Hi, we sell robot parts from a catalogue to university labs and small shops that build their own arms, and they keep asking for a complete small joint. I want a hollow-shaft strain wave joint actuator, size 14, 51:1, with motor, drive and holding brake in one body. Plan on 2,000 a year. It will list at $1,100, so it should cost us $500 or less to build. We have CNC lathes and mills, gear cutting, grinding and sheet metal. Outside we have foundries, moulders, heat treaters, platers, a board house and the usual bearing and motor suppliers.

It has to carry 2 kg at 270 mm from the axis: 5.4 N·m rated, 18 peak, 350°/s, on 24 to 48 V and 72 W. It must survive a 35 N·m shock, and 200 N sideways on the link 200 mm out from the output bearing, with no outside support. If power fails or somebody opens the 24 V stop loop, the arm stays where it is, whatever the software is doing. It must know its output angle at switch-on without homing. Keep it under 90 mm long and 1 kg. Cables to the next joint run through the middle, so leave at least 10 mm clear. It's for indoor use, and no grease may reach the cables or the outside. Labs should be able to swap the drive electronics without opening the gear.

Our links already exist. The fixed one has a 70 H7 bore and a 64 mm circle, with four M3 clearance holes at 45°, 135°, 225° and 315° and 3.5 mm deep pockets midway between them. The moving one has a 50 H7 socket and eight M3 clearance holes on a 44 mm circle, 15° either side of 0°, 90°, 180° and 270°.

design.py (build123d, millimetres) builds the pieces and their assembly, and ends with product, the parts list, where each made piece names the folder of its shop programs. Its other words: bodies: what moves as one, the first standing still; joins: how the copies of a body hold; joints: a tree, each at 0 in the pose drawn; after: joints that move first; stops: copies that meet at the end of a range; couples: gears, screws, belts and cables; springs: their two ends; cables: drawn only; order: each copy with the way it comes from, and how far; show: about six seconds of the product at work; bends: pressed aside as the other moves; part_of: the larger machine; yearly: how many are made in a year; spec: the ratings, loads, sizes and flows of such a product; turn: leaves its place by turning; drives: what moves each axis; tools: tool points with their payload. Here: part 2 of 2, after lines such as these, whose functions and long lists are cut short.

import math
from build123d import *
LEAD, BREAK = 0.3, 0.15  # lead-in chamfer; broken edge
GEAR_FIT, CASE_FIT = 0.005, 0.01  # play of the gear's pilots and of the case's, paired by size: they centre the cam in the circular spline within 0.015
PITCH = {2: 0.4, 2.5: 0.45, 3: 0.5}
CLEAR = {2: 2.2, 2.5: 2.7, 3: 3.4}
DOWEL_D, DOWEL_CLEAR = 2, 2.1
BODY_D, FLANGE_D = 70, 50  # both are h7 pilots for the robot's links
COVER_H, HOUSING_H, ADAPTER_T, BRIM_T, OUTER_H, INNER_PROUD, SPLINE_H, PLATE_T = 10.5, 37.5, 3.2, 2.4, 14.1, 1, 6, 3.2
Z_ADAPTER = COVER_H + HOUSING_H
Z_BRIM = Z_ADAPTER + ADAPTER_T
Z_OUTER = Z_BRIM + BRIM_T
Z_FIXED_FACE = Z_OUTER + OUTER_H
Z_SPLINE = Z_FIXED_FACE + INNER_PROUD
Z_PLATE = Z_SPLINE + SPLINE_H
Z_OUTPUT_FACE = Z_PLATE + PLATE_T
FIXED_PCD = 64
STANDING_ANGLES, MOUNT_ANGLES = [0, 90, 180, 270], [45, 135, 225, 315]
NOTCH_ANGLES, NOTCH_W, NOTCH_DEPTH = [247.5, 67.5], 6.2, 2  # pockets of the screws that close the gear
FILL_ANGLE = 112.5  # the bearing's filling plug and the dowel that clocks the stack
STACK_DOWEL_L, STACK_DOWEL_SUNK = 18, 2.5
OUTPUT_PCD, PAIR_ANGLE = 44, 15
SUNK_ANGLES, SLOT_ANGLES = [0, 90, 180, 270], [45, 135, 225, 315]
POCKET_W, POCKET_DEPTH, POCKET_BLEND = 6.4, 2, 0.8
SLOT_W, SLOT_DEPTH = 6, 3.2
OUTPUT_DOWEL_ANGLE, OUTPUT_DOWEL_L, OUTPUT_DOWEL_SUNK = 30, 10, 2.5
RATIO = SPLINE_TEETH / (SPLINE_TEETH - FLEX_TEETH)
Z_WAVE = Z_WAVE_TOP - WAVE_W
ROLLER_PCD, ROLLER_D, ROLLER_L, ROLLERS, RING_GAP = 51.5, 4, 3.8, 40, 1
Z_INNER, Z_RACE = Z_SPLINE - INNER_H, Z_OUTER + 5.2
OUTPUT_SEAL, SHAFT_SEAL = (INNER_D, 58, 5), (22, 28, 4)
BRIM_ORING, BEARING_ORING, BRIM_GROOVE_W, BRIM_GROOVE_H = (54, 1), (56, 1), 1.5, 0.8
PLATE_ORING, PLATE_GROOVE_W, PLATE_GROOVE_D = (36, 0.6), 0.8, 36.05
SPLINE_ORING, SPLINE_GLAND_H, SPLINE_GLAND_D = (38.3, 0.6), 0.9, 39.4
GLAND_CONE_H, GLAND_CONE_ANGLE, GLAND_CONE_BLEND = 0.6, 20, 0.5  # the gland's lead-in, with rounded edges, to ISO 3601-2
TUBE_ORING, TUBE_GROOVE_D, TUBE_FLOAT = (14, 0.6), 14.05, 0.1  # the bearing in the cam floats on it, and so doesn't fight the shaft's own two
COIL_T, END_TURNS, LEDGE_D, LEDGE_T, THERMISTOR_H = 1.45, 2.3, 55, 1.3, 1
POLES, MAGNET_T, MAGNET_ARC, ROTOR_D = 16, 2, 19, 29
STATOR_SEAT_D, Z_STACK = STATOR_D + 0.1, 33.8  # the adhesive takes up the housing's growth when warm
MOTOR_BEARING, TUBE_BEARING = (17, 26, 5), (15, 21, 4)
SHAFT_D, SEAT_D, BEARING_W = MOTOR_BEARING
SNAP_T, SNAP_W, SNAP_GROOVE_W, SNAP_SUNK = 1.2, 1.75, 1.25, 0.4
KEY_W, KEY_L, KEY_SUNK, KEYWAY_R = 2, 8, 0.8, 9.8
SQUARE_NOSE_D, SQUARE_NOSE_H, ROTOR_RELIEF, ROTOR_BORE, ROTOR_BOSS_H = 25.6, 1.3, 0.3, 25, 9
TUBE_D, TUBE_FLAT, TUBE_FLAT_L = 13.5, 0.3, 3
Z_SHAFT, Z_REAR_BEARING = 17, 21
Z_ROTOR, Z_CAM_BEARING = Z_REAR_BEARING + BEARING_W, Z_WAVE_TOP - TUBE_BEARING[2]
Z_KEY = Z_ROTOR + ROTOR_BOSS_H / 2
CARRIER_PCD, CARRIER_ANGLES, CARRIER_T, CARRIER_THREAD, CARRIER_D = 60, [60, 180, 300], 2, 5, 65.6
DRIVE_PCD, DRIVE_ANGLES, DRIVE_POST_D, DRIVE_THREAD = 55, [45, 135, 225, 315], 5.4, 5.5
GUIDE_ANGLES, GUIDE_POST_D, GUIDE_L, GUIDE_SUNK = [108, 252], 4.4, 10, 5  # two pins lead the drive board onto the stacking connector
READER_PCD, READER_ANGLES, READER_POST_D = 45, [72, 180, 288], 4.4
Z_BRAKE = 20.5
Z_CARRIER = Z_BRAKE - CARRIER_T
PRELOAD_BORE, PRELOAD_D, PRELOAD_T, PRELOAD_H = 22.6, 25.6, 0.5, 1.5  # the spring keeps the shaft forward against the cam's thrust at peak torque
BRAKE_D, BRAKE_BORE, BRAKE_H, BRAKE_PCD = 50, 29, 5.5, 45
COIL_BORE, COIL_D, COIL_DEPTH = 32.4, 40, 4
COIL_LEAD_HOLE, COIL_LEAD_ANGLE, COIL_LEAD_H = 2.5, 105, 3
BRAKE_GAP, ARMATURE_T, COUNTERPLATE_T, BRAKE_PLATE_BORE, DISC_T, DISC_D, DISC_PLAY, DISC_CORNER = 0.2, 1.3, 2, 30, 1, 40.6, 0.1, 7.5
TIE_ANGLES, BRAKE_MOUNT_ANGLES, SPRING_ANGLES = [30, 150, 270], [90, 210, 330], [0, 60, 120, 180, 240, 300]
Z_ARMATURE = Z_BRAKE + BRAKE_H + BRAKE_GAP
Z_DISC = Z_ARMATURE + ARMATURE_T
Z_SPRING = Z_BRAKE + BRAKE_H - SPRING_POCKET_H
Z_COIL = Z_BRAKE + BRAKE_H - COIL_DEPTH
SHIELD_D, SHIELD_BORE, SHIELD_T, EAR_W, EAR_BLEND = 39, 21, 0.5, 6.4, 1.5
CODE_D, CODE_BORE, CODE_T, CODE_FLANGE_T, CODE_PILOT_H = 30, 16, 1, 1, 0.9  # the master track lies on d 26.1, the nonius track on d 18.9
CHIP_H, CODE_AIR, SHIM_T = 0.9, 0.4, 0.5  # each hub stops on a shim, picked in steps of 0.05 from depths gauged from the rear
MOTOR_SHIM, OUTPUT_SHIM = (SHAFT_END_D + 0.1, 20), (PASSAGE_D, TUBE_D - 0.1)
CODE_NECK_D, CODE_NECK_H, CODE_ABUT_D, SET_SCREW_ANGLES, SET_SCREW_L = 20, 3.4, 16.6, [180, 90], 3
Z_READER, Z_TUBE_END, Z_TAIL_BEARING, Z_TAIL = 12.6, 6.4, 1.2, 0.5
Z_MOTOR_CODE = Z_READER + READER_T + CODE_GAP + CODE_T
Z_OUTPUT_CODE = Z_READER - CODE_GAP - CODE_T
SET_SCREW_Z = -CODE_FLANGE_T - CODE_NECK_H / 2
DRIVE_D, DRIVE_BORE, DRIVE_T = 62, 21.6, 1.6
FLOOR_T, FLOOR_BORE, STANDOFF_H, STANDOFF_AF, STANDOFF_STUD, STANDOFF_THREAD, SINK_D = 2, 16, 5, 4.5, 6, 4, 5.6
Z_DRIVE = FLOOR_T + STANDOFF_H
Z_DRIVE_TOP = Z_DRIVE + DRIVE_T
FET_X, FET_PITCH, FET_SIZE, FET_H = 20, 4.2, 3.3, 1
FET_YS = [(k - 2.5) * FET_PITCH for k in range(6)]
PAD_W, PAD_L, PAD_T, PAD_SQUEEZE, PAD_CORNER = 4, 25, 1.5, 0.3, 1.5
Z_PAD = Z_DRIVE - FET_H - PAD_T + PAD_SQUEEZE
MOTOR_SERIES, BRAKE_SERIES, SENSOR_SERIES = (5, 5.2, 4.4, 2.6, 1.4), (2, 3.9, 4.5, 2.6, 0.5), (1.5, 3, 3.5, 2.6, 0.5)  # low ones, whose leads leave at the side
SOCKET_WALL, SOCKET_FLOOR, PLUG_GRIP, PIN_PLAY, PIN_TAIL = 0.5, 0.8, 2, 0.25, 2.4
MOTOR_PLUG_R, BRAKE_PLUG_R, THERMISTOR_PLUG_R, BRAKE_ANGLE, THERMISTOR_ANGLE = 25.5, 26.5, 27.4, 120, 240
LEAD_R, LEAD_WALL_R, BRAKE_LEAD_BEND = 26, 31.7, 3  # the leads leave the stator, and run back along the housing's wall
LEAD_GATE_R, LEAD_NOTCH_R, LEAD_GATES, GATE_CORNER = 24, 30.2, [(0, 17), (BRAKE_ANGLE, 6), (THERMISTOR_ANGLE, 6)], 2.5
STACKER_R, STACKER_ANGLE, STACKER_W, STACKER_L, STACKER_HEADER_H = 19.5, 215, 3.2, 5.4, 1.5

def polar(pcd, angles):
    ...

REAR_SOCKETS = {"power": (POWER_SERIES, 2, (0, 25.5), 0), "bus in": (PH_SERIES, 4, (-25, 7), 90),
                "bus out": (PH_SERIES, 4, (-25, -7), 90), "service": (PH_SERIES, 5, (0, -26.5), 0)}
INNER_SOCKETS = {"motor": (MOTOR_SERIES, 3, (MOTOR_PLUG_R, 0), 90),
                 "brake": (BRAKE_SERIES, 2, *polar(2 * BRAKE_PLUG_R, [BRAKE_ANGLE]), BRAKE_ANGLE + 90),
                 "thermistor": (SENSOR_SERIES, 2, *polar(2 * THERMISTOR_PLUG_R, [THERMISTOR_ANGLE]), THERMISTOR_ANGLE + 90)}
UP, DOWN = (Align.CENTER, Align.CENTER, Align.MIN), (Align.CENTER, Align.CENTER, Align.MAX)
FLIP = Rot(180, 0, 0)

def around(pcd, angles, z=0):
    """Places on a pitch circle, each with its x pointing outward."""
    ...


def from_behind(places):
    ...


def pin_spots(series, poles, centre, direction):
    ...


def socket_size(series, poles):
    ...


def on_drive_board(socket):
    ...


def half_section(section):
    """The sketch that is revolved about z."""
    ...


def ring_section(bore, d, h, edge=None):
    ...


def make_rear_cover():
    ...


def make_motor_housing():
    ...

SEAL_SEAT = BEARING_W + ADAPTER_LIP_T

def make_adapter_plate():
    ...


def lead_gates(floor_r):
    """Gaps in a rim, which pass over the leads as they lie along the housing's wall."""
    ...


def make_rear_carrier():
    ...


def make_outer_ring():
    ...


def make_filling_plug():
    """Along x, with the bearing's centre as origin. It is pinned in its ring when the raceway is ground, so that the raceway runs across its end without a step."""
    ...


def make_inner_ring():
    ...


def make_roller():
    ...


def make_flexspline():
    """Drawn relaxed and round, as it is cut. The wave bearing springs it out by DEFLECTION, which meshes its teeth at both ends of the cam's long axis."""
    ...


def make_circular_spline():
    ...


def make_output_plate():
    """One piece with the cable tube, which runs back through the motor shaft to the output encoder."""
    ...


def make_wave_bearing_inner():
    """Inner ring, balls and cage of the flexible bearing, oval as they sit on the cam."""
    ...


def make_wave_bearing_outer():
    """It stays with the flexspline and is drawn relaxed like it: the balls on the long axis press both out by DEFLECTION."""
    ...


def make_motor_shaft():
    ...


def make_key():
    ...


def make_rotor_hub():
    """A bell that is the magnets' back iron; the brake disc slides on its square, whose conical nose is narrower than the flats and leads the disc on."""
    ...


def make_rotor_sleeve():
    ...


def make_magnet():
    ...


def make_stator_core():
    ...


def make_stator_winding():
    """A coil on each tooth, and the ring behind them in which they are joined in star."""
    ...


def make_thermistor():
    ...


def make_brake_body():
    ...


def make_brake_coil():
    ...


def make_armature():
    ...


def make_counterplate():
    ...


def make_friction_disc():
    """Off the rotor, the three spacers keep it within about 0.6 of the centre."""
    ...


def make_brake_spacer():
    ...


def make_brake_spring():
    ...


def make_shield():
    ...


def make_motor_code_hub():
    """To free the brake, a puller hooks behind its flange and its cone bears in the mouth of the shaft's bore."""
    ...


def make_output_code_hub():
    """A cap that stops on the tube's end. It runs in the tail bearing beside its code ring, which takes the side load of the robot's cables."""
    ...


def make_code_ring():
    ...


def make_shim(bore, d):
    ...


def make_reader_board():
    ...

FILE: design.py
def make_drive_board():
    with BuildPart() as board:
        Cylinder(DRIVE_D / 2, DRIVE_T, align=UP)
        Hole(DRIVE_BORE / 2)
        extrude(lead_gates(LEAD_NOTCH_R), DRIVE_T, mode=Mode.SUBTRACT)
        with Locations(*around(DRIVE_PCD, DRIVE_ANGLES)):
            Hole(CLEAR[2.5] / 2)
        with Locations(*around(DRIVE_PCD, GUIDE_ANGLES)):
            Hole(DOWEL_CLEAR / 2)
        for socket in (*REAR_SOCKETS.values(), *INNER_SOCKETS.values()):
            with Locations(*[FLIP * Pos(*spot) for spot in pin_spots(*socket)]):
                Hole((socket[0][4] + PIN_PLAY) / 2)
    return board.part


def make_thermal_pad():
    with BuildPart() as pad:
        with BuildSketch():
            RectangleRounded(PAD_W, PAD_L, PAD_CORNER)
        extrude(amount=PAD_T)
    return pad.part


# ---------------------------------------------------------------- standard parts

def make_block(width, length, height):
    with BuildPart() as block:
        Box(width, length, height, align=UP)
    return block.part


def keyed_outline(series, poles, inset):
    """A connector's outline with two corners cut, so that it mates one way only."""
    length, width, _ = socket_size(series, poles)
    with BuildSketch() as sketch:
        Rectangle(length - 2 * inset, width - 2 * inset)
        chamfer(sketch.vertices().group_by(Axis.Y)[-1], width / 5)
    return sketch.sketch


def make_socket(series, poles, *_):
    length, width, height = socket_size(series, poles)
    with BuildPart() as socket:
        Box(length, width, height, align=UP)
        extrude(Pos(0, 0, SOCKET_FLOOR) * keyed_outline(series, poles, SOCKET_WALL), height, mode=Mode.SUBTRACT)
        with GridLocations(series[0], 0, poles, 1):
            Cylinder(series[4] / 2, 0.85 * height, align=UP)
            Cylinder(series[4] / 2, PIN_TAIL, align=DOWN)
    return socket.part


def make_plug(series, poles, *_):
    length, width, height = socket_size(series, poles)
    with BuildPart() as plug:
        extrude(Pos(0, 0, SOCKET_FLOOR) * keyed_outline(series, poles, SOCKET_WALL), height - SOCKET_FLOOR)
        with Locations((0, 0, height)):
            Box(length, width, PLUG_GRIP, align=UP)
        with GridLocations(series[0], 0, poles, 1):
            Cylinder(series[4] / 2, height, align=UP, mode=Mode.SUBTRACT)
    return plug.part


def hexagon(across_flats):
    with BuildSketch() as sketch:
        RegularPolygon(across_flats / 2, 6, major_radius=False)
    return sketch.sketch


def shank(size, length):
    return [(0, -length), (size, -length, 0.12 * size)]


def make_cap_screw(size, length):
    head, key = {2: (3.8, 1.5), 2.5: (4.5, 2), 3: (5.5, 2.5)}[size]  # ISO 4762
    with BuildPart() as screw:
        revolve(half_section([*shank(size, length), (size, 0), (head, 0), (head, size, size / 10), (0, size)]), Axis.Z)
        extrude(Pos(0, 0, size) * hexagon(key), -0.55 * size, mode=Mode.SUBTRACT)
    return screw.part


def make_button_screw(length):
    size, head, height, crown, key = 3, 5.7, 1.65, 2.6, 2  # ISO 7380 M3
    with BuildPart() as screw:
        revolve(half_section([*shank(size, length), (size, 0), (0, 0)]), Axis.Z)
        with BuildSketch(Plane.XZ):
            with BuildLine():
                Polyline((crown / 2, height), (0, height), (0, 0), (head / 2, 0), (head / 2, 0.25))
                RadiusArc((head / 2, 0.25), (crown / 2, height), -size)
            make_face()
        revolve(axis=Axis.Z)
        extrude(Pos(0, 0, height) * hexagon(key), -1, mode=Mode.SUBTRACT)
    return screw.part


def make_countersunk_screw(size, length):
    with BuildPart() as screw:  # ISO 10642
        revolve(half_section([*shank(size, length), (size, (size - SINK_D) / 2), (SINK_D, 0), (0, 0)]), Axis.Z)
        extrude(hexagon(1.5), -1.1, mode=Mode.SUBTRACT)
    return screw.part


def make_set_screw(size, length):
    with BuildPart() as screw:  # ISO 4026
        revolve(half_section([*shank(size, length), (size, 0), (0, 0)]), Axis.Z)
        extrude(hexagon(0.9), -1.2, mode=Mode.SUBTRACT)
    return screw.part


def make_standoff():
    with BuildPart() as standoff:
        extrude(hexagon(STANDOFF_AF), STANDOFF_H)
        Cylinder(2.5 / 2, STANDOFF_H + STANDOFF_STUD, align=UP)
        Cylinder(2.5 / 2, STANDOFF_THREAD, align=UP, mode=Mode.SUBTRACT)
    return standoff.part


def make_dowel(length):
    with BuildPart() as dowel:
        Cylinder(DOWEL_D / 2, length, align=UP)
        chamfer(dowel.edges().filter_by(GeomType.CIRCLE), 0.2)
    return dowel.part


def make_bearing_inner(bore, d, width):
    with BuildPart() as ring:
        revolve(half_section(ring_section(bore, bore + 0.32 * (d - bore), width, 0.2)), Axis.Z)
    return ring.part


def make_bearing_outer(bore, d, width):
    """The outer ring with the balls and seals."""
    with BuildPart() as ring:
        revolve(half_section(ring_section(bore + 0.38 * (d - bore), d, width, 0.2)), Axis.Z)
    return ring.part


def make_lip_seal(bore, d, width):
    """Closed face up, lip down."""
    lip = bore - 0.1
    with BuildPart() as seal:
        revolve(half_section([(d - 1.6, 0), (d, 0, 0.5), (d, width, BREAK), (bore + 0.5, width), (bore + 0.5, width / 2), (lip, width / 4),
                              (bore + 0.7, 0.5), (bore + 2, 0.5), (bore + 2, width - 1), (d - 1.6, width - 1)]), Axis.Z)
    return seal.part


def make_oring(bore, cord):
    with BuildPart() as ring:
        Torus((bore + cord) / 2, cord / 2)
    return ring.part


def make_snap_ring(bore, gap):
    with BuildPart() as ring:
        revolve(half_section(ring_section(bore, bore + 2 * SNAP_W, SNAP_T)), Axis.Z, 360 - gap)
    return ring.part


def make_wave_spring():
    """Three waves with a gap, at its working height."""
    strip = half_section(ring_section(PRELOAD_BORE, PRELOAD_D, PRELOAD_T))
    rise = (PRELOAD_H - PRELOAD_T) / 2
    with BuildPart() as spring:
        loft([(Rot(0, 0, a) * Pos(0, 0, rise * (1 + math.sin(math.radians(3 * a)))) * strip).face() for a in range(10, 360, 10)], ruled=True)
    return spring.part


ROLLER_TURNS = [360 * k / ROLLERS for k in reversed(range(ROLLERS))]  # from the filling hole, the first one in furthest
SET_SCREW_SEATS = list(zip(SET_SCREW_ANGLES, (TUBE_D - 2 * TUBE_FLAT, TUBE_D - CASE_FIT)))  # on the tube's flat, and on its round

if __name__ == "__main__":
    roller, magnet, spring, spacer, code_ring, standoff = make_roller(), make_magnet(), make_brake_spring(), make_brake_spacer(), make_code_ring(), make_standoff()
    bearing_inner, bearing_outer = make_bearing_inner(*MOTOR_BEARING), make_bearing_outer(*MOTOR_BEARING)
    tube_inner, tube_outer, guide_pin = make_bearing_inner(*TUBE_BEARING), make_bearing_outer(*TUBE_BEARING), make_dowel(GUIDE_L)
    transistor, bus_socket = make_block(FET_SIZE, FET_SIZE, FET_H), make_socket(*REAR_SOCKETS["bus in"])
    standing_screw, spline_screw, carrier_screw = make_cap_screw(3, 25), make_cap_screw(3, 8), make_cap_screw(2.5, 6)
    tie_screw, brake_screw, reader_screw = make_cap_screw(2, 10), make_cap_screw(2, 6), make_cap_screw(2, 5)
    plate_screw, closing_screw, cover_screw, set_screw = make_button_screw(6), make_button_screw(8), make_countersunk_screw(2.5, 5), make_set_screw(2, SET_SCREW_L)
    assembly = Compound(children=[
        Pos(0, 0, COVER_H) * make_motor_housing(),  # Motor housing-1
        Pos(0, 0, 0) * make_rear_cover(),  # Rear cover-1
        Pos(0, 0, Z_ADAPTER) * make_adapter_plate(),  # Adapter plate-1
        Pos(0, 0, Z_BRIM) * make_flexspline(),  # Flexspline-1
        Pos(0, 0, Z_OUTER) * make_outer_ring(),  # Outer ring-1
        Pos(0, 0, Z_RACE) * Rot(0, 0, FILL_ANGLE) * make_filling_plug(),  # Filling plug-1
        *[Rot(0, 0, FILL_ANGLE) * place * Rot(0, 45 * (-1) ** k, 0) * roller for k, place in enumerate(around(ROLLER_PCD, ROLLER_TURNS, Z_RACE))],  # Roller
        Pos(0, 0, Z_INNER) * make_inner_ring(),  # Inner ring-1
        Pos(0, 0, Z_FIXED_FACE - OUTPUT_SEAL[2]) * make_lip_seal(*OUTPUT_SEAL),  # Output seal-1
        Pos(0, 0, Z_OUTER + BRIM_GROOVE_H / 2) * make_oring(*BEARING_ORING),  # Bearing O-ring-1
        Pos(0, 0, Z_BRIM - BRIM_GROOVE_H / 2) * make_oring(*BRIM_ORING),  # Brim O-ring-1
        around(FIXED_PCD, [FILL_ANGLE], Z_ADAPTER - STACK_DOWEL_SUNK)[0] * make_dowel(STACK_DOWEL_L),  # Stack dowel-1
        *[place * standing_screw for place in around(FIXED_PCD, STANDING_ANGLES, Z_FIXED_FACE)],  # Standing screw
        *[place * closing_screw for place in from_behind(around(FIXED_PCD, NOTCH_ANGLES, Z_ADAPTER + NOTCH_DEPTH))],  # Closing screw
        Pos(0, 0, Z_SPLINE) * make_circular_spline(),  # Circular spline-1
        Pos(0, 0, Z_SPLINE - GLAND_CONE_H - SPLINE_GLAND_H / 2) * make_oring(*SPLINE_ORING),  # Spline O-ring-1
        around(OUTPUT_PCD, [OUTPUT_DOWEL_ANGLE], Z_SPLINE - OUTPUT_DOWEL_SUNK)[0] * make_dowel(OUTPUT_DOWEL_L),  # Output dowel-1
        *[place * spline_screw for place in around(OUTPUT_PCD, SLOT_ANGLES, Z_PLATE - SLOT_DEPTH)],  # Spline screw
        Pos(0, 0, Z_PLATE) * make_output_plate(),  # Output plate-1
        Pos(0, 0, Z_PLATE - PLATE_GROOVE_W / 2) * make_oring(*PLATE_ORING),  # Plate O-ring-1
        *[place * plate_screw for place in around(OUTPUT_PCD, SUNK_ANGLES, Z_OUTPUT_FACE - POCKET_DEPTH)],  # Plate screw
        Pos(0, 0, Z_CAM_BEARING + TUBE_BEARING[2] / 2) * make_oring(*TUBE_ORING),  # Tube O-ring-1
        *[Pos(0, 0, z) * tube_inner for z in (Z_CAM_BEARING, Z_TAIL_BEARING)],  # Tube bearing inner
        *[Pos(0, 0, z) * tube_outer for z in (Z_CAM_BEARING, Z_TAIL_BEARING)],  # Tube bearing outer
        Pos(0, 0, Z_SHAFT) * make_motor_shaft(),  # Motor shaft-1
        Pos(0, 0, Z_WAVE) * make_wave_bearing_inner(),  # Wave bearing inner-1
        Pos(0, 0, Z_WAVE) * make_wave_bearing_outer(),  # Wave bearing outer-1
        *[Pos(0, 0, z) * bearing_inner for z in (Z_ADAPTER, Z_REAR_BEARING)],  # Motor bearing inner
        *[Pos(0, 0, z) * bearing_outer for z in (Z_ADAPTER, Z_REAR_BEARING)],  # Motor bearing outer
        Pos(0, 0, Z_ADAPTER - SNAP_T) * make_snap_ring(SEAT_D + 2 * (SNAP_SUNK - SNAP_W), 35),  # Bore snap ring-1
        Pos(0, 0, Z_ADAPTER - SNAP_T) * make_snap_ring(SHAFT_D - 2 * SNAP_SUNK, 15),  # Shaft snap ring-1
        Pos(0, 0, Z_ADAPTER + SEAL_SEAT + SHAFT_SEAL[2]) * FLIP * make_lip_seal(*SHAFT_SEAL),  # Shaft seal-1
        Pos(SHAFT_D / 2 - KEY_SUNK, 0, Z_KEY) * make_key(),  # Key-1
        Pos(0, 0, Z_ROTOR) * make_rotor_hub(),  # Rotor hub-1
        Pos(0, 0, Z_ROTOR + ROTOR_BOSS_H) * make_rotor_sleeve(),  # Rotor sleeve-1
        *[Pos(0, 0, Z_STACK) * Rot(0, 0, 360 * k / POLES) * magnet for k in range(POLES)],  # Rotor magnet
        Pos(0, 0, Z_STACK) * make_stator_core(),  # Stator core-1
        Pos(0, 0, Z_STACK) * make_stator_winding(),  # Stator winding-1
        around(2 * LEAD_R, [THERMISTOR_ANGLE], Z_STACK - END_TURNS)[0] * make_thermistor(),  # Thermistor-1
        Pos(0, 0, Z_CARRIER) * make_rear_carrier(),  # Rear carrier-1
        *[place * guide_pin for place in around(DRIVE_PCD, GUIDE_ANGLES, Z_DRIVE_TOP + GUIDE_SUNK - GUIDE_L)],  # Guide pin
        Pos(0, 0, Z_REAR_BEARING - PRELOAD_H) * make_wave_spring(),  # Wave spring-1
        *[place * carrier_screw for place in from_behind(around(CARRIER_PCD, CARRIER_ANGLES, Z_CARRIER))],  # Carrier screw
        Pos(0, 0, Z_BRAKE) * make_brake_body(),  # Brake body-1
        Pos(0, 0, Z_COIL) * make_brake_coil(),  # Brake coil-1
        *[place * spring for place in around(BRAKE_PCD, SPRING_ANGLES, Z_SPRING)],  # Brake spring
        *[place * spacer for place in around(BRAKE_PCD, TIE_ANGLES, Z_BRAKE + BRAKE_H)],  # Brake spacer
        Pos(0, 0, Z_ARMATURE) * make_armature(),  # Armature-1
        Pos(0, 0, Z_DISC) * make_friction_disc(),  # Friction disc-1
        Pos(0, 0, Z_DISC + DISC_T) * make_counterplate(),  # Counterplate-1
        *[place * tie_screw for place in from_behind(around(BRAKE_PCD, TIE_ANGLES, Z_BRAKE))],  # Tie screw
        Pos(0, 0, Z_CARRIER - SHIELD_T) * make_shield(),  # Shield-1
        *[place * brake_screw for place in from_behind(around(BRAKE_PCD, BRAKE_MOUNT_ANGLES, Z_CARRIER - SHIELD_T))],  # Brake screw
        Pos(0, 0, Z_REAR_BEARING - SHIM_T) * make_shim(*MOTOR_SHIM),  # Motor shim-1
        Pos(0, 0, Z_MOTOR_CODE) * make_motor_code_hub(),  # Motor code hub-1
        Pos(0, 0, Z_TUBE_END - SHIM_T) * make_shim(*OUTPUT_SHIM),  # Output shim-1
        Pos(0, 0, Z_OUTPUT_CODE) * make_output_code_hub(),  # Output code hub-1
        *[Pos(0, 0, z) * code_ring for z in (Z_MOTOR_CODE - CODE_T, Z_OUTPUT_CODE)],  # Code ring
        *[around(d + 2 * SET_SCREW_L, [angle], Z_OUTPUT_CODE + SET_SCREW_Z)[0] * Rot(0, 90, 0) * set_screw for angle, d in SET_SCREW_SEATS],  # Set screw
        Pos(0, 0, Z_READER) * make_reader_board(),  # Reader board-1
        *[place * reader_screw for place in from_behind(around(READER_PCD, READER_ANGLES, Z_READER))],  # Reader screw
        around(2 * STACKER_R, [STACKER_ANGLE], Z_READER - STACKER_HEADER_H)[0] * make_block(STACKER_W, STACKER_L, STACKER_HEADER_H),  # Stacking header-1
        around(2 * STACKER_R, [STACKER_ANGLE], Z_DRIVE_TOP)[0] * make_block(STACKER_W, STACKER_L, Z_READER - STACKER_HEADER_H - Z_DRIVE_TOP),  # Stacking socket-1
        Pos(0, 0, Z_DRIVE_TOP) * FLIP * make_drive_board(),  # Drive board-1
        *[Pos(FET_X, y, Z_DRIVE - FET_H) * transistor for y in FET_YS],  # Transistor
        on_drive_board(REAR_SOCKETS["power"]) * make_socket(*REAR_SOCKETS["power"]),  # Power socket-1
        *[on_drive_board(REAR_SOCKETS[name]) * bus_socket for name in ("bus in", "bus out")],  # Bus socket
        on_drive_board(REAR_SOCKETS["service"]) * make_socket(*REAR_SOCKETS["service"]),  # Service socket-1
        on_drive_board(INNER_SOCKETS["motor"]) * make_socket(*INNER_SOCKETS["motor"]),  # Motor socket-1
        on_drive_board(INNER_SOCKETS["motor"]) * make_plug(*INNER_SOCKETS["motor"]),  # Motor plug-1
        on_drive_board(INNER_SOCKETS["brake"]) * make_socket(*INNER_SOCKETS["brake"]),  # Brake socket-1
        on_drive_board(INNER_SOCKETS["brake"]) * make_plug(*INNER_SOCKETS["brake"]),  # Brake plug-1
        on_drive_board(INNER_SOCKETS["thermistor"]) * make_socket(*INNER_SOCKETS["thermistor"]),  # Thermistor socket-1
        on_drive_board(INNER_SOCKETS["thermistor"]) * make_plug(*INNER_SOCKETS["thermistor"]),  # Thermistor plug-1
        *[place * standoff for place in around(DRIVE_PCD, DRIVE_ANGLES, FLOOR_T)],  # Standoff
        Pos(FET_X, 0, Z_PAD) * make_thermal_pad(),  # Thermal pad-1
        *[place * cover_screw for place in from_behind(around(DRIVE_PCD, DRIVE_ANGLES))],  # Cover screw
    ])


# ---------------------------------------------------------------- the product

def copies(name, count):
    return [f"{name}-{k + 1}" for k in range(count)]


def made(name, material, finish, **more):
    return {name: {"folder": name.lower().replace(" ", "_"), "material": material, "finish": finish, **more}}


def bought(what, material, finish, grams, **more):
    return {"bought": what, "material": material, "finish": finish, "grams": grams, **more}


def front(*names, travel=30):
    return {"put": list(names), "from": [0, 0, 1], "travel": travel}


def rear(*names, travel=30):
    return {"put": list(names), "from": [0, 0, -1], "travel": travel}


def side(name, angle, travel=20):
    return {"put": [name], "from": [*polar(2, [angle])[0], 0], "travel": travel}


def turned(vector, angle):
    return list(Vector(vector).rotate(Axis.Z, angle))


def bend(at, way, to, radius, angle):
    """Points and headings along an arc that starts along way and turns toward to."""
    at, way, to = Vector(at), Vector(way), Vector(to)
    return [(at + (way * math.sin(a) + to * (1 - math.cos(a))) * radius, way * math.cos(a) + to * math.sin(a)) for a in (0, math.radians(angle) / 2, math.radians(angle))]


def lead(socket, pin, d, colour, start):
    """A wire from its start along the housing's wall, round the drive board's rim and into the side of its plug; x points out through the plug."""
    (pitch, _, width, height, _), _, centre, row = INNER_SOCKETS[socket]
    radius = LEAD_WALL_R - math.hypot(*centre) - width / 2
    wall = (LEAD_WALL_R, pin * pitch, Z_DRIVE_TOP + 2), (0, 0, -1)
    plug = bend((LEAD_WALL_R, pin * pitch, Z_DRIVE - height - PLUG_GRIP / 2 + radius), (0, 0, -1), (-1, 0, 0), radius, 90)
    return {"d": d, "finish": f"{colour} plastic", "through": [["housing", turned(at, row - 90), turned(way, row - 90)] for at, way in (*start, wall, *plug)]}


def phase_lead(pin, colour):
    return lead("motor", pin, 1.3, colour, [((LEAD_R, pin * MOTOR_SERIES[0], Z_STACK - END_TURNS), (0, 0, -1))])


def thermistor_lead(pin):
    return lead("thermistor", pin, 0.7, "white", [((LEAD_R, pin * SENSOR_SERIES[0], Z_STACK - END_TURNS - THERMISTOR_H), (0, 0, -1))])


def brake_lead(pin, colour):
    skew = COIL_LEAD_ANGLE - BRAKE_ANGLE
    coil, mouth, out, left = (turned(v, skew) for v in ((COIL_D / 2 - 0.15, pin, Z_BRAKE + COIL_LEAD_H), (BRAKE_D / 2, pin, Z_BRAKE + COIL_LEAD_H), (1, 0, 0), (0, 1, 0)))
    across = bend(mouth, out, left, BRAKE_LEAD_BEND + 0.5 - pin, 90 - skew)
    return lead("brake", pin, 0.9, colour, [(coil, out), *across[:-1], *bend(*across[-1], (0, 0, -1), BRAKE_LEAD_BEND, 90)])


ALUMINIUM, ALLOY_STEEL, BEARING_STEEL, SOFT_STEEL = "aluminium 6061-T6", "alloy steel 42CrMo4", "bearing steel 100Cr6", "free-cutting steel 11SMnPb30"
STATOR = "frameless torque motor stator 57 x 34 x 10, 18 slots, 24-48 V, 0.2 N m at 3.3 A, 0.6 N m at 10 A"
WAVE_BEARING = "flexible ball bearing 25 x 33.9 x 6.1 for a size 14 wave generator"
STACKER = "board-to-board connector 2 x 4, 1.27 mm pitch, 4 mm stack"

product = {
    "name": "Strain wave robot joint actuator, size 14, 51:1",
    "yearly": 2000,
    "pieces": {
        **made("Motor housing", ALUMINIUM, "anodised aluminium"),
        **made("Rear cover", ALUMINIUM, "anodised aluminium"),
        **made("Adapter plate", ALUMINIUM, "black anodised"),
        **made("Rear carrier", ALUMINIUM, "anodised aluminium"),
        **made("Output plate", ALUMINIUM, "anodised aluminium"),
        **made("Outer ring", BEARING_STEEL, "blackened steel"),
        **made("Filling plug", BEARING_STEEL, "blackened steel"),
        **made("Inner ring", BEARING_STEEL, "steel"),
        **made("Flexspline", ALLOY_STEEL, "polished steel"),  # the tube is bought quenched and tempered to 40 HRC, and cut as it is
        **made("Circular spline", "ductile iron", "polished steel"),
        **made("Motor shaft", ALLOY_STEEL, "steel"),
        **made("Rotor hub", SOFT_STEEL, "phosphated steel"),
        **made("Rotor sleeve", ALUMINIUM, "aluminium"),
        **made("Brake body", SOFT_STEEL, "zinc steel"),
        **made("Armature", "steel DC01", "nickel"),
        **made("Counterplate", "steel DC01", "nickel"),
        **made("Friction disc", "phenolic laminate", "#6b4a2b plastic"),  # resin-bonded friction sheet
        **made("Brake spacer", "stainless steel 303", "stainless steel"),
        **made("Brake spring", "spring steel", "steel"),
        **made("Shield", "galvanised steel DX51D", "zinc steel"),
        **made("Motor code hub", SOFT_STEEL, "blackened steel"),
        **made("Output code hub", SOFT_STEEL, "blackened steel"),
        **made("Reader board", "FR4", "green plastic"),
        **made("Drive board", "FR4", "green plastic"),
        **made("Thermal pad", "silicone", "#8fb4d9 rubber"),  # a soft, ceramic-filled gap pad
        "Roller": bought("cylindrical bearing roller 4 x 3.8, grade G2, in gauges of 0.002 from -0.006 to +0.01", BEARING_STEEL, "polished steel", 0.37),
        "Wave bearing inner": bought(WAVE_BEARING, BEARING_STEEL, "polished steel", 6.2),
        "Wave bearing outer": bought(WAVE_BEARING, BEARING_STEEL, "polished steel", 3.8, flexible=True),
        "Motor bearing inner": {"bought": "BEARING 6803"},
        "Motor bearing outer": {"bought": "BEARING 6803"},
        "Tube bearing inner": bought("ball bearing 6702-2RS 15 x 21 x 4", BEARING_STEEL, "steel", 1.3),
        "Tube bearing outer": bought("ball bearing 6702-2RS 15 x 21 x 4", BEARING_STEEL, "steel", 2.1),
        "Bore snap ring": bought("snap ring (circlip) for bores SB 26", "spring steel", "blackened steel", 1.2, flexible=True),
        "Shaft snap ring": bought("snap ring (circlip) for shafts SW 17", "spring steel", "blackened steel", 0.9, flexible=True),
        "Wave spring": bought("wave spring for a 26 mm bearing, free height 2.4, 57 N at 1.5", "spring steel", "steel", 0.4, flexible=True),
        "Output seal": bought("rotary lip seal 49 x 58 x 5 NBR", "rubber NBR", "black rubber", 5),
        "Shaft seal": bought("rotary lip seal 22 x 28 x 4 NBR", "rubber NBR", "black rubber", 2),
        "Brim O-ring": {"bought": "ORING 54x1", "material": "rubber NBR"},
        "Bearing O-ring": {"bought": "ORING 56x1", "material": "rubber NBR"},
        "Tube O-ring": {"bought": "ORING 14x0.6", "material": "rubber NBR"},
        "Plate O-ring": {"bought": "ORING 36x0.6", "material": "rubber NBR"},

        "Spline O-ring": {"bought": "ORING 38.3x0.6", "material": "rubber NBR"},
        "Key": bought("parallel key DIN 6885 A 2 x 2 x 8", "steel C45", "steel", 0.25),
        "Rotor magnet": bought("neodymium arc magnet N42SH, R14.5 x 2 x 10", "neodymium", "nickel", 0.77),
        "Stator core": bought(STATOR, "steel", "dark grey steel", 70),
        "Stator winding": bought(STATOR, "copper", "copper", 36),
        "Thermistor": bought("NTC thermistor 10 k with leads", "epoxy", "black plastic", 0.01),
        "Brake coil": bought("self-bonded brake coil 24 V, 14 ohm, 225 turns of 0.2, held at 1.2 W", "copper", "copper", 8),
        "Code ring": bought("magnetic nonius code ring 30 x 16 x 1, 32/31 pole pairs, 19 bit", "bonded ferrite", "#3a3230 plastic", 1.8),
        "Motor shim": bought("shim ring 16 x 20 x 0.5, from a set of 0.1 to 0.9 in steps of 0.05", "stainless steel 304", "stainless steel", 0.4),
        "Output shim": bought("shim ring 11 x 13.4 x 0.5, from a set of 0.1 to 0.9 in steps of 0.05", "stainless steel 304", "stainless steel", 0.2),
        "Transistor": bought("MOSFET CSD19537Q3 100 V 50 A", "epoxy", "black plastic", 0.03),
        "Stacking header": bought(STACKER, "PA6", "black plastic", 0.1),
        "Stacking socket": bought(STACKER + ", socket", "PA6", "black plastic", 0.1),
        "Power socket": bought("keyed power socket, 2 poles, 3.5 mm pitch, 15 A 100 V", "PA6", "yellow plastic", 0.7),
        "Bus socket": bought("JST PH socket B4B-PH-K, for CAN and the 24 V stop loop", "PA6", "white plastic", 0.2),
        "Service socket": bought("JST PH socket B5B-PH-K", "PA6", "white plastic", 0.25),
        "Motor socket": bought("low keyed power socket, 3 poles, 5 mm pitch, 15 A 100 V", "PA6", "yellow plastic", 0.7),
        "Motor plug": bought("low keyed power plug, side exit, 3 poles, 5 mm pitch, 15 A 100 V", "PA6", "yellow plastic", 0.8),
        "Brake socket": bought("low keyed socket, 2 poles, 2 mm pitch, 2 A 100 V", "PA6", "white plastic", 0.1),
        "Brake plug": bought("low keyed plug, side exit, 2 poles, 2 mm pitch, 2 A 100 V", "PA6", "white plastic", 0.1),
        "Thermistor socket": bought("low keyed socket, 2 poles, 1.5 mm pitch, 1 A 50 V", "PA6", "white plastic", 0.1),
        "Thermistor plug": bought("low keyed plug, side exit, 2 poles, 1.5 mm pitch, 1 A 50 V", "PA6", "white plastic", 0.1),
        "Standoff": bought("hexagon standoff M2.5 x 5, male-female", "brass C360", "brass", 0.8, threads=[
            {"male": True, "d": 2.5, "pitch": PITCH[2.5], "from": [0, 0, STANDOFF_H], "to": [0, 0, STANDOFF_H + STANDOFF_STUD]},
            {"male": False, "d": 2.5, "pitch": PITCH[2.5], "from": [0, 0, 0], "to": [0, 0, STANDOFF_THREAD]}]),
        # All screws are set with thread lock.
        "Standing screw": {"bought": "ISO4762 M3x25", "finish": "blackened steel"},
        "Spline screw": {"bought": "ISO4762 M3x8", "finish": "blackened steel"},
        "Plate screw": {"bought": "ISO7380 M3x6", "finish": "blackened steel"},
        "Closing screw": {"bought": "ISO7380 M3x8", "finish": "blackened steel"},
        "Carrier screw": {"bought": "ISO4762 M2.5x6"},
        "Tie screw": {"bought": "ISO4762 M2x10"},
        "Brake screw": {"bought": "ISO4762 M2x6"},
        "Reader screw": {"bought": "ISO4762 M2x5"},
        "Cover screw": {"bought": "ISO10642 M2.5x5"},
        "Set screw": {"bought": "ISO4026 M2x3"},
        "Stack dowel": {"bought": "ISO2338 2x18"},
        "Output dowel": {"bought": "ISO2338 2x10"},
        "Guide pin": {"bought": "ISO2338 2x10"},
    },
    "bodies": {
        "housing": ["Motor housing-1"],
        "output": ["Inner ring-1", "Circular spline-1", "Spline O-ring-1", "Output dowel-1", *copies("Spline screw", 4), "Output plate-1", "Plate O-ring-1",
                   *copies("Plate screw", 4), "Tube O-ring-1", *copies("Tube bearing inner", 2), "Output shim-1", "Output code hub-1", "Code ring-2", *copies("Set screw", 2)],
        "rotor": ["Motor shaft-1", "Wave bearing inner-1", "Tube bearing outer-1", *copies("Motor bearing inner", 2), "Shaft snap ring-1", "Key-1",
                  "Rotor sleeve-1", "Rotor hub-1", *copies("Rotor magnet", POLES), "Friction disc-1", "Motor shim-1", "Motor code hub-1", "Code ring-1"],
        "armature": ["Armature-1"],
    },
    "joins": [
        ["Stator core-1", "Motor housing-1", "glue"], ["Thermistor-1", "Stator winding-1", "glue"], ["Brake coil-1", "Brake body-1", "glue"],
        ["Rotor hub-1", "Motor shaft-1", "glue"], *[[name, "Rotor hub-1", "glue"] for name in copies("Rotor magnet", POLES)],
        ["Code ring-1", "Motor code hub-1", "glue"], ["Code ring-2", "Output code hub-1", "glue"],
        ["Wave bearing inner-1", "Motor shaft-1", "press"], ["Motor code hub-1", "Motor shaft-1", "press"],
        # Bearings (k5), dowels (m6) and seals are tight by their tolerances and drawn at their nominal sizes
        *[[name, "Motor shaft-1", "press"] for name in (*copies("Motor bearing inner", 2), "Tube bearing outer-1")], ["Tube bearing inner-2", "Output code hub-1", "press"],
        ["Stack dowel-1", "Outer ring-1", "press"], ["Output dowel-1", "Circular spline-1", "press"], *[[name, "Rear carrier-1", "press"] for name in copies("Guide pin", 2)],
        ["Output seal-1", "Outer ring-1", "press"], ["Shaft seal-1", "Adapter plate-1", "press"],
        ["Stacking header-1", "Reader board-1", "solder"],
        *[[name, "Drive board-1", "solder"] for name in (*copies("Transistor", 6), "Power socket-1", *copies("Bus socket", 2), "Service socket-1",
                                                         "Stacking socket-1", "Motor socket-1", "Brake socket-1", "Thermistor socket-1")],
        *[[f"{name} plug-1", f"{name} socket-1", "press"] for name in ("Motor", "Brake", "Thermistor")],  # held by their contacts and friction locks
    ],
    "joints": [
        {"name": "output", "type": "hinge", "on": "housing", "moves": "output", "at": [0, 0, Z_RACE], "axis": [0, 0, 1], "after": {"brake": BRAKE_GAP}},
        {"name": "rotor", "type": "hinge", "on": "housing", "moves": "rotor", "at": [0, 0, Z_ADAPTER + BEARING_W / 2], "axis": [0, 0, 1]},
        {"name": "brake", "type": "slide", "on": "housing", "moves": "armature", "at": [0, 0, Z_ARMATURE], "axis": [0, 0, -1], "range": [0, BRAKE_GAP]},
    ],
    "stops": [{"joint": "brake", "at": 0, "between": ["Armature-1", "Friction disc-1"]},
              {"joint": "brake", "at": BRAKE_GAP, "between": ["Armature-1", "Brake body-1"]}],
    "springs": [{"copy": name, "from": ["housing", [x, y, Z_SPRING]], "to": ["armature", [x, y, Z_ARMATURE]]}
                for name, (x, y) in zip(copies("Brake spring", 6), polar(BRAKE_PCD, SPRING_ANGLES))],
    "couples": [{"follows": "rotor", "drive": "output", "ratio": RATIO, "between": ["Wave bearing inner-1", "Circular spline-1"]}],
    "bends": [["Wave bearing outer-1", "Wave bearing inner-1"]],
    "drives": [{"joint": "output", "by": ["Stator core-1", "Rotor magnet-1"], "rated": 5.4, "peak": 18, "speed": 350, "brake": True}],
    "tools": [{"on": "Output plate-1", "at": [0, 0, Z_OUTPUT_FACE], "payload_kg": 2}],
    # Rails: VM, 24 to 48 V from the power socket through the fuse, 3 A continuous and 10 A peak; +5V, 0.6 A, from the 100 V step-down converter
    #   on VM, for the encoders, the chopper and the brake's gate; +3V3, 0.3 A, from the regulator on +5V, for controller and bus; STOP, 24 V from the robot's
    #   stop loop on pin 4 of both bus sockets, 0.1 A, and 1.7 A while the brake opens (the joints open theirs in turn).
    # Motor: gate driver and six transistors, through the motor plug (15 A) and three AWG 20 leads. From 59 V a chopper takes up to 47 W of braking power.
    # Brake: low-side switch with a flyback diode on STOP, behind a resettable fuse; 24 V for 0.1 s to open (90 N when hot) and pulsed to 4 V to stay open,
    #   through the brake plug and two leads.
    # Thermistor: an analogue input of the controller, through its plug and two leads.
    # Encoders: both chips are on the reader board, on the controller's SPI through the stacking connector.
    # Stop: opening the loop takes away the supply of the gate driver and of the brake coil, and also the enable of both, whatever the controller does:
    #   the motor is cut and the brake closes.
    "cables": [phase_lead(-1, "red"), phase_lead(0, "yellow"), phase_lead(1, "blue"),
               brake_lead(-0.5, "red"), brake_lead(0.5, "black"), thermistor_lead(-0.5), thermistor_lead(0.5)],
    "order": [
        {"group": "rotor", "steps": [{"put": ["Rotor hub-1"]}, front(*copies("Rotor magnet", POLES))]},
        {"group": "input", "steps": [
            {"put": ["Adapter plate-1"]}, rear("Motor bearing inner-1", "Motor bearing outer-1"), rear("Bore snap ring-1"), front("Shaft seal-1"),
            front("Motor shaft-1", travel=50), rear("Shaft snap ring-1", travel=40), rear("Rotor sleeve-1", travel=40),
            side("Key-1", 0, 35), rear("@rotor", travel=40), rear("Motor bearing inner-2", "Motor bearing outer-2"),
            front("Tube bearing inner-1", "Tube bearing outer-1"), front("Brim O-ring-1")]},
        {"group": "spline", "steps": [{"put": ["Circular spline-1"]}, rear("Spline O-ring-1")]},
        {"group": "gear", "steps": [
            {"put": ["Outer ring-1"]}, front("Inner ring-1"),
            *[{**side(name, FILL_ANGLE), "turn": {"at": [0, 0, Z_RACE], "axis": [0, 0, 1], "angle": -turn}} for name, turn in zip(copies("Roller", ROLLERS), ROLLER_TURNS)],
            side("Filling plug-1", FILL_ANGLE), rear("Stack dowel-1"), front("Output seal-1"),
            front("@spline"), front("Output dowel-1"), front(*copies("Spline screw", 4)),
            rear("Bearing O-ring-1"), rear("Flexspline-1"), rear("@input", travel=35), rear(*copies("Closing screw", 2), travel=45),
            front("Wave bearing inner-1", "Wave bearing outer-1")]},
        {"group": "stator", "steps": [{"put": ["Stator core-1", "Stator winding-1"]}, rear("Thermistor-1")]},
        {"group": "output plate", "steps": [{"put": ["Output plate-1"]}, rear("Plate O-ring-1", "Tube O-ring-1", travel=80)]},
        {"group": "brake", "steps": [
            {"put": ["Brake body-1"]}, front("Brake coil-1"), front(*copies("Brake spring", 6)), front(*copies("Brake spacer", 3)),
            front("Armature-1"), front("Friction disc-1"), front("Counterplate-1"), rear(*copies("Tie screw", 3))]},
        {"group": "carrier", "steps": [
            {"put": ["Rear carrier-1"]}, rear(*copies("Guide pin", 2)), front("Wave spring-1"), front("@brake"), rear("Shield-1"), rear(*copies("Brake screw", 3))]},
        {"group": "motor code", "steps": [{"put": ["Motor code hub-1"]}, rear("Code ring-1")]},
        {"group": "output code", "steps": [
            {"put": ["Output code hub-1"]}, rear("Tube bearing inner-2", "Tube bearing outer-2"), front("Code ring-2"), front("Output shim-1")]},
        {"group": "reader", "steps": [{"put": ["Reader board-1"]}, rear("Stacking header-1")]},
        {"group": "drive", "steps": [
            {"put": ["Drive board-1"]}, rear(*copies("Transistor", 6), "Power socket-1", *copies("Bus socket", 2), "Service socket-1",
                                             "Motor socket-1", "Brake socket-1", "Thermistor socket-1"), front("Stacking socket-1")]},
        {"group": "cover", "steps": [{"put": ["Rear cover-1"]}, front("Thermal pad-1")]},
        {"put": ["Motor housing-1"]}, front("@stator"), front("@gear", travel=40), front(*copies("Standing screw", 4), travel=40),
        # The leads lie along the wall, their plugs folded out over the rim. With the brake released on a bench supply, the carrier slides on
        # without force while the shaft is turned, until the disc drops over the square.
        rear("@carrier", travel=40), rear(*copies("Carrier screw", 3)),
        rear("Motor shim-1"), rear("@motor code"),  # the press bears on the cam's end, so that no bearing takes its force
        front("@output plate", travel=85), front(*copies("Plate screw", 4)), rear("@reader"), rear(*copies("Reader screw", 3)),
        rear("@output code"), *[side(name, angle, 35) for name, angle in zip(copies("Set screw", 2), SET_SCREW_ANGLES)],
        rear("@drive"), rear(*copies("Standoff", 4)), rear("Motor plug-1", "Brake plug-1", "Thermistor plug-1", travel=5), rear("@cover"), rear(*copies("Cover screw", 4)),
    ],
    "show": [{"move": {"brake": BRAKE_GAP}, "seconds": 0.3}, {"move": {"output": 180}, "seconds": 1.8}, {"move": {"output": -90}, "seconds": 2.4},
             {"move": {"output": 0}, "seconds": 1.2}, {"move": {"brake": 0}, "seconds": 0.3}],
    "part_of": "robot arm",
    "spec": {"size": [BODY_D, BODY_D, Z_OUTPUT_FACE],
             "grams": 860,
             "volts": 48, "watts": 72,
             "mates": [["Output plate-1", f"PCD {OUTPUT_PCD}"], ["Outer ring-1", f"PCD {FIXED_PCD}"]],
             "loads": [{"joint": "output", "newton_metres": 35},  # in a shock
                       {"on": "Circular spline-1", "newtons": 200, "way": [1, 0, 0], "at": [0, 0, Z_RACE + 200]}]},  # 40 N m of tilting moment
}
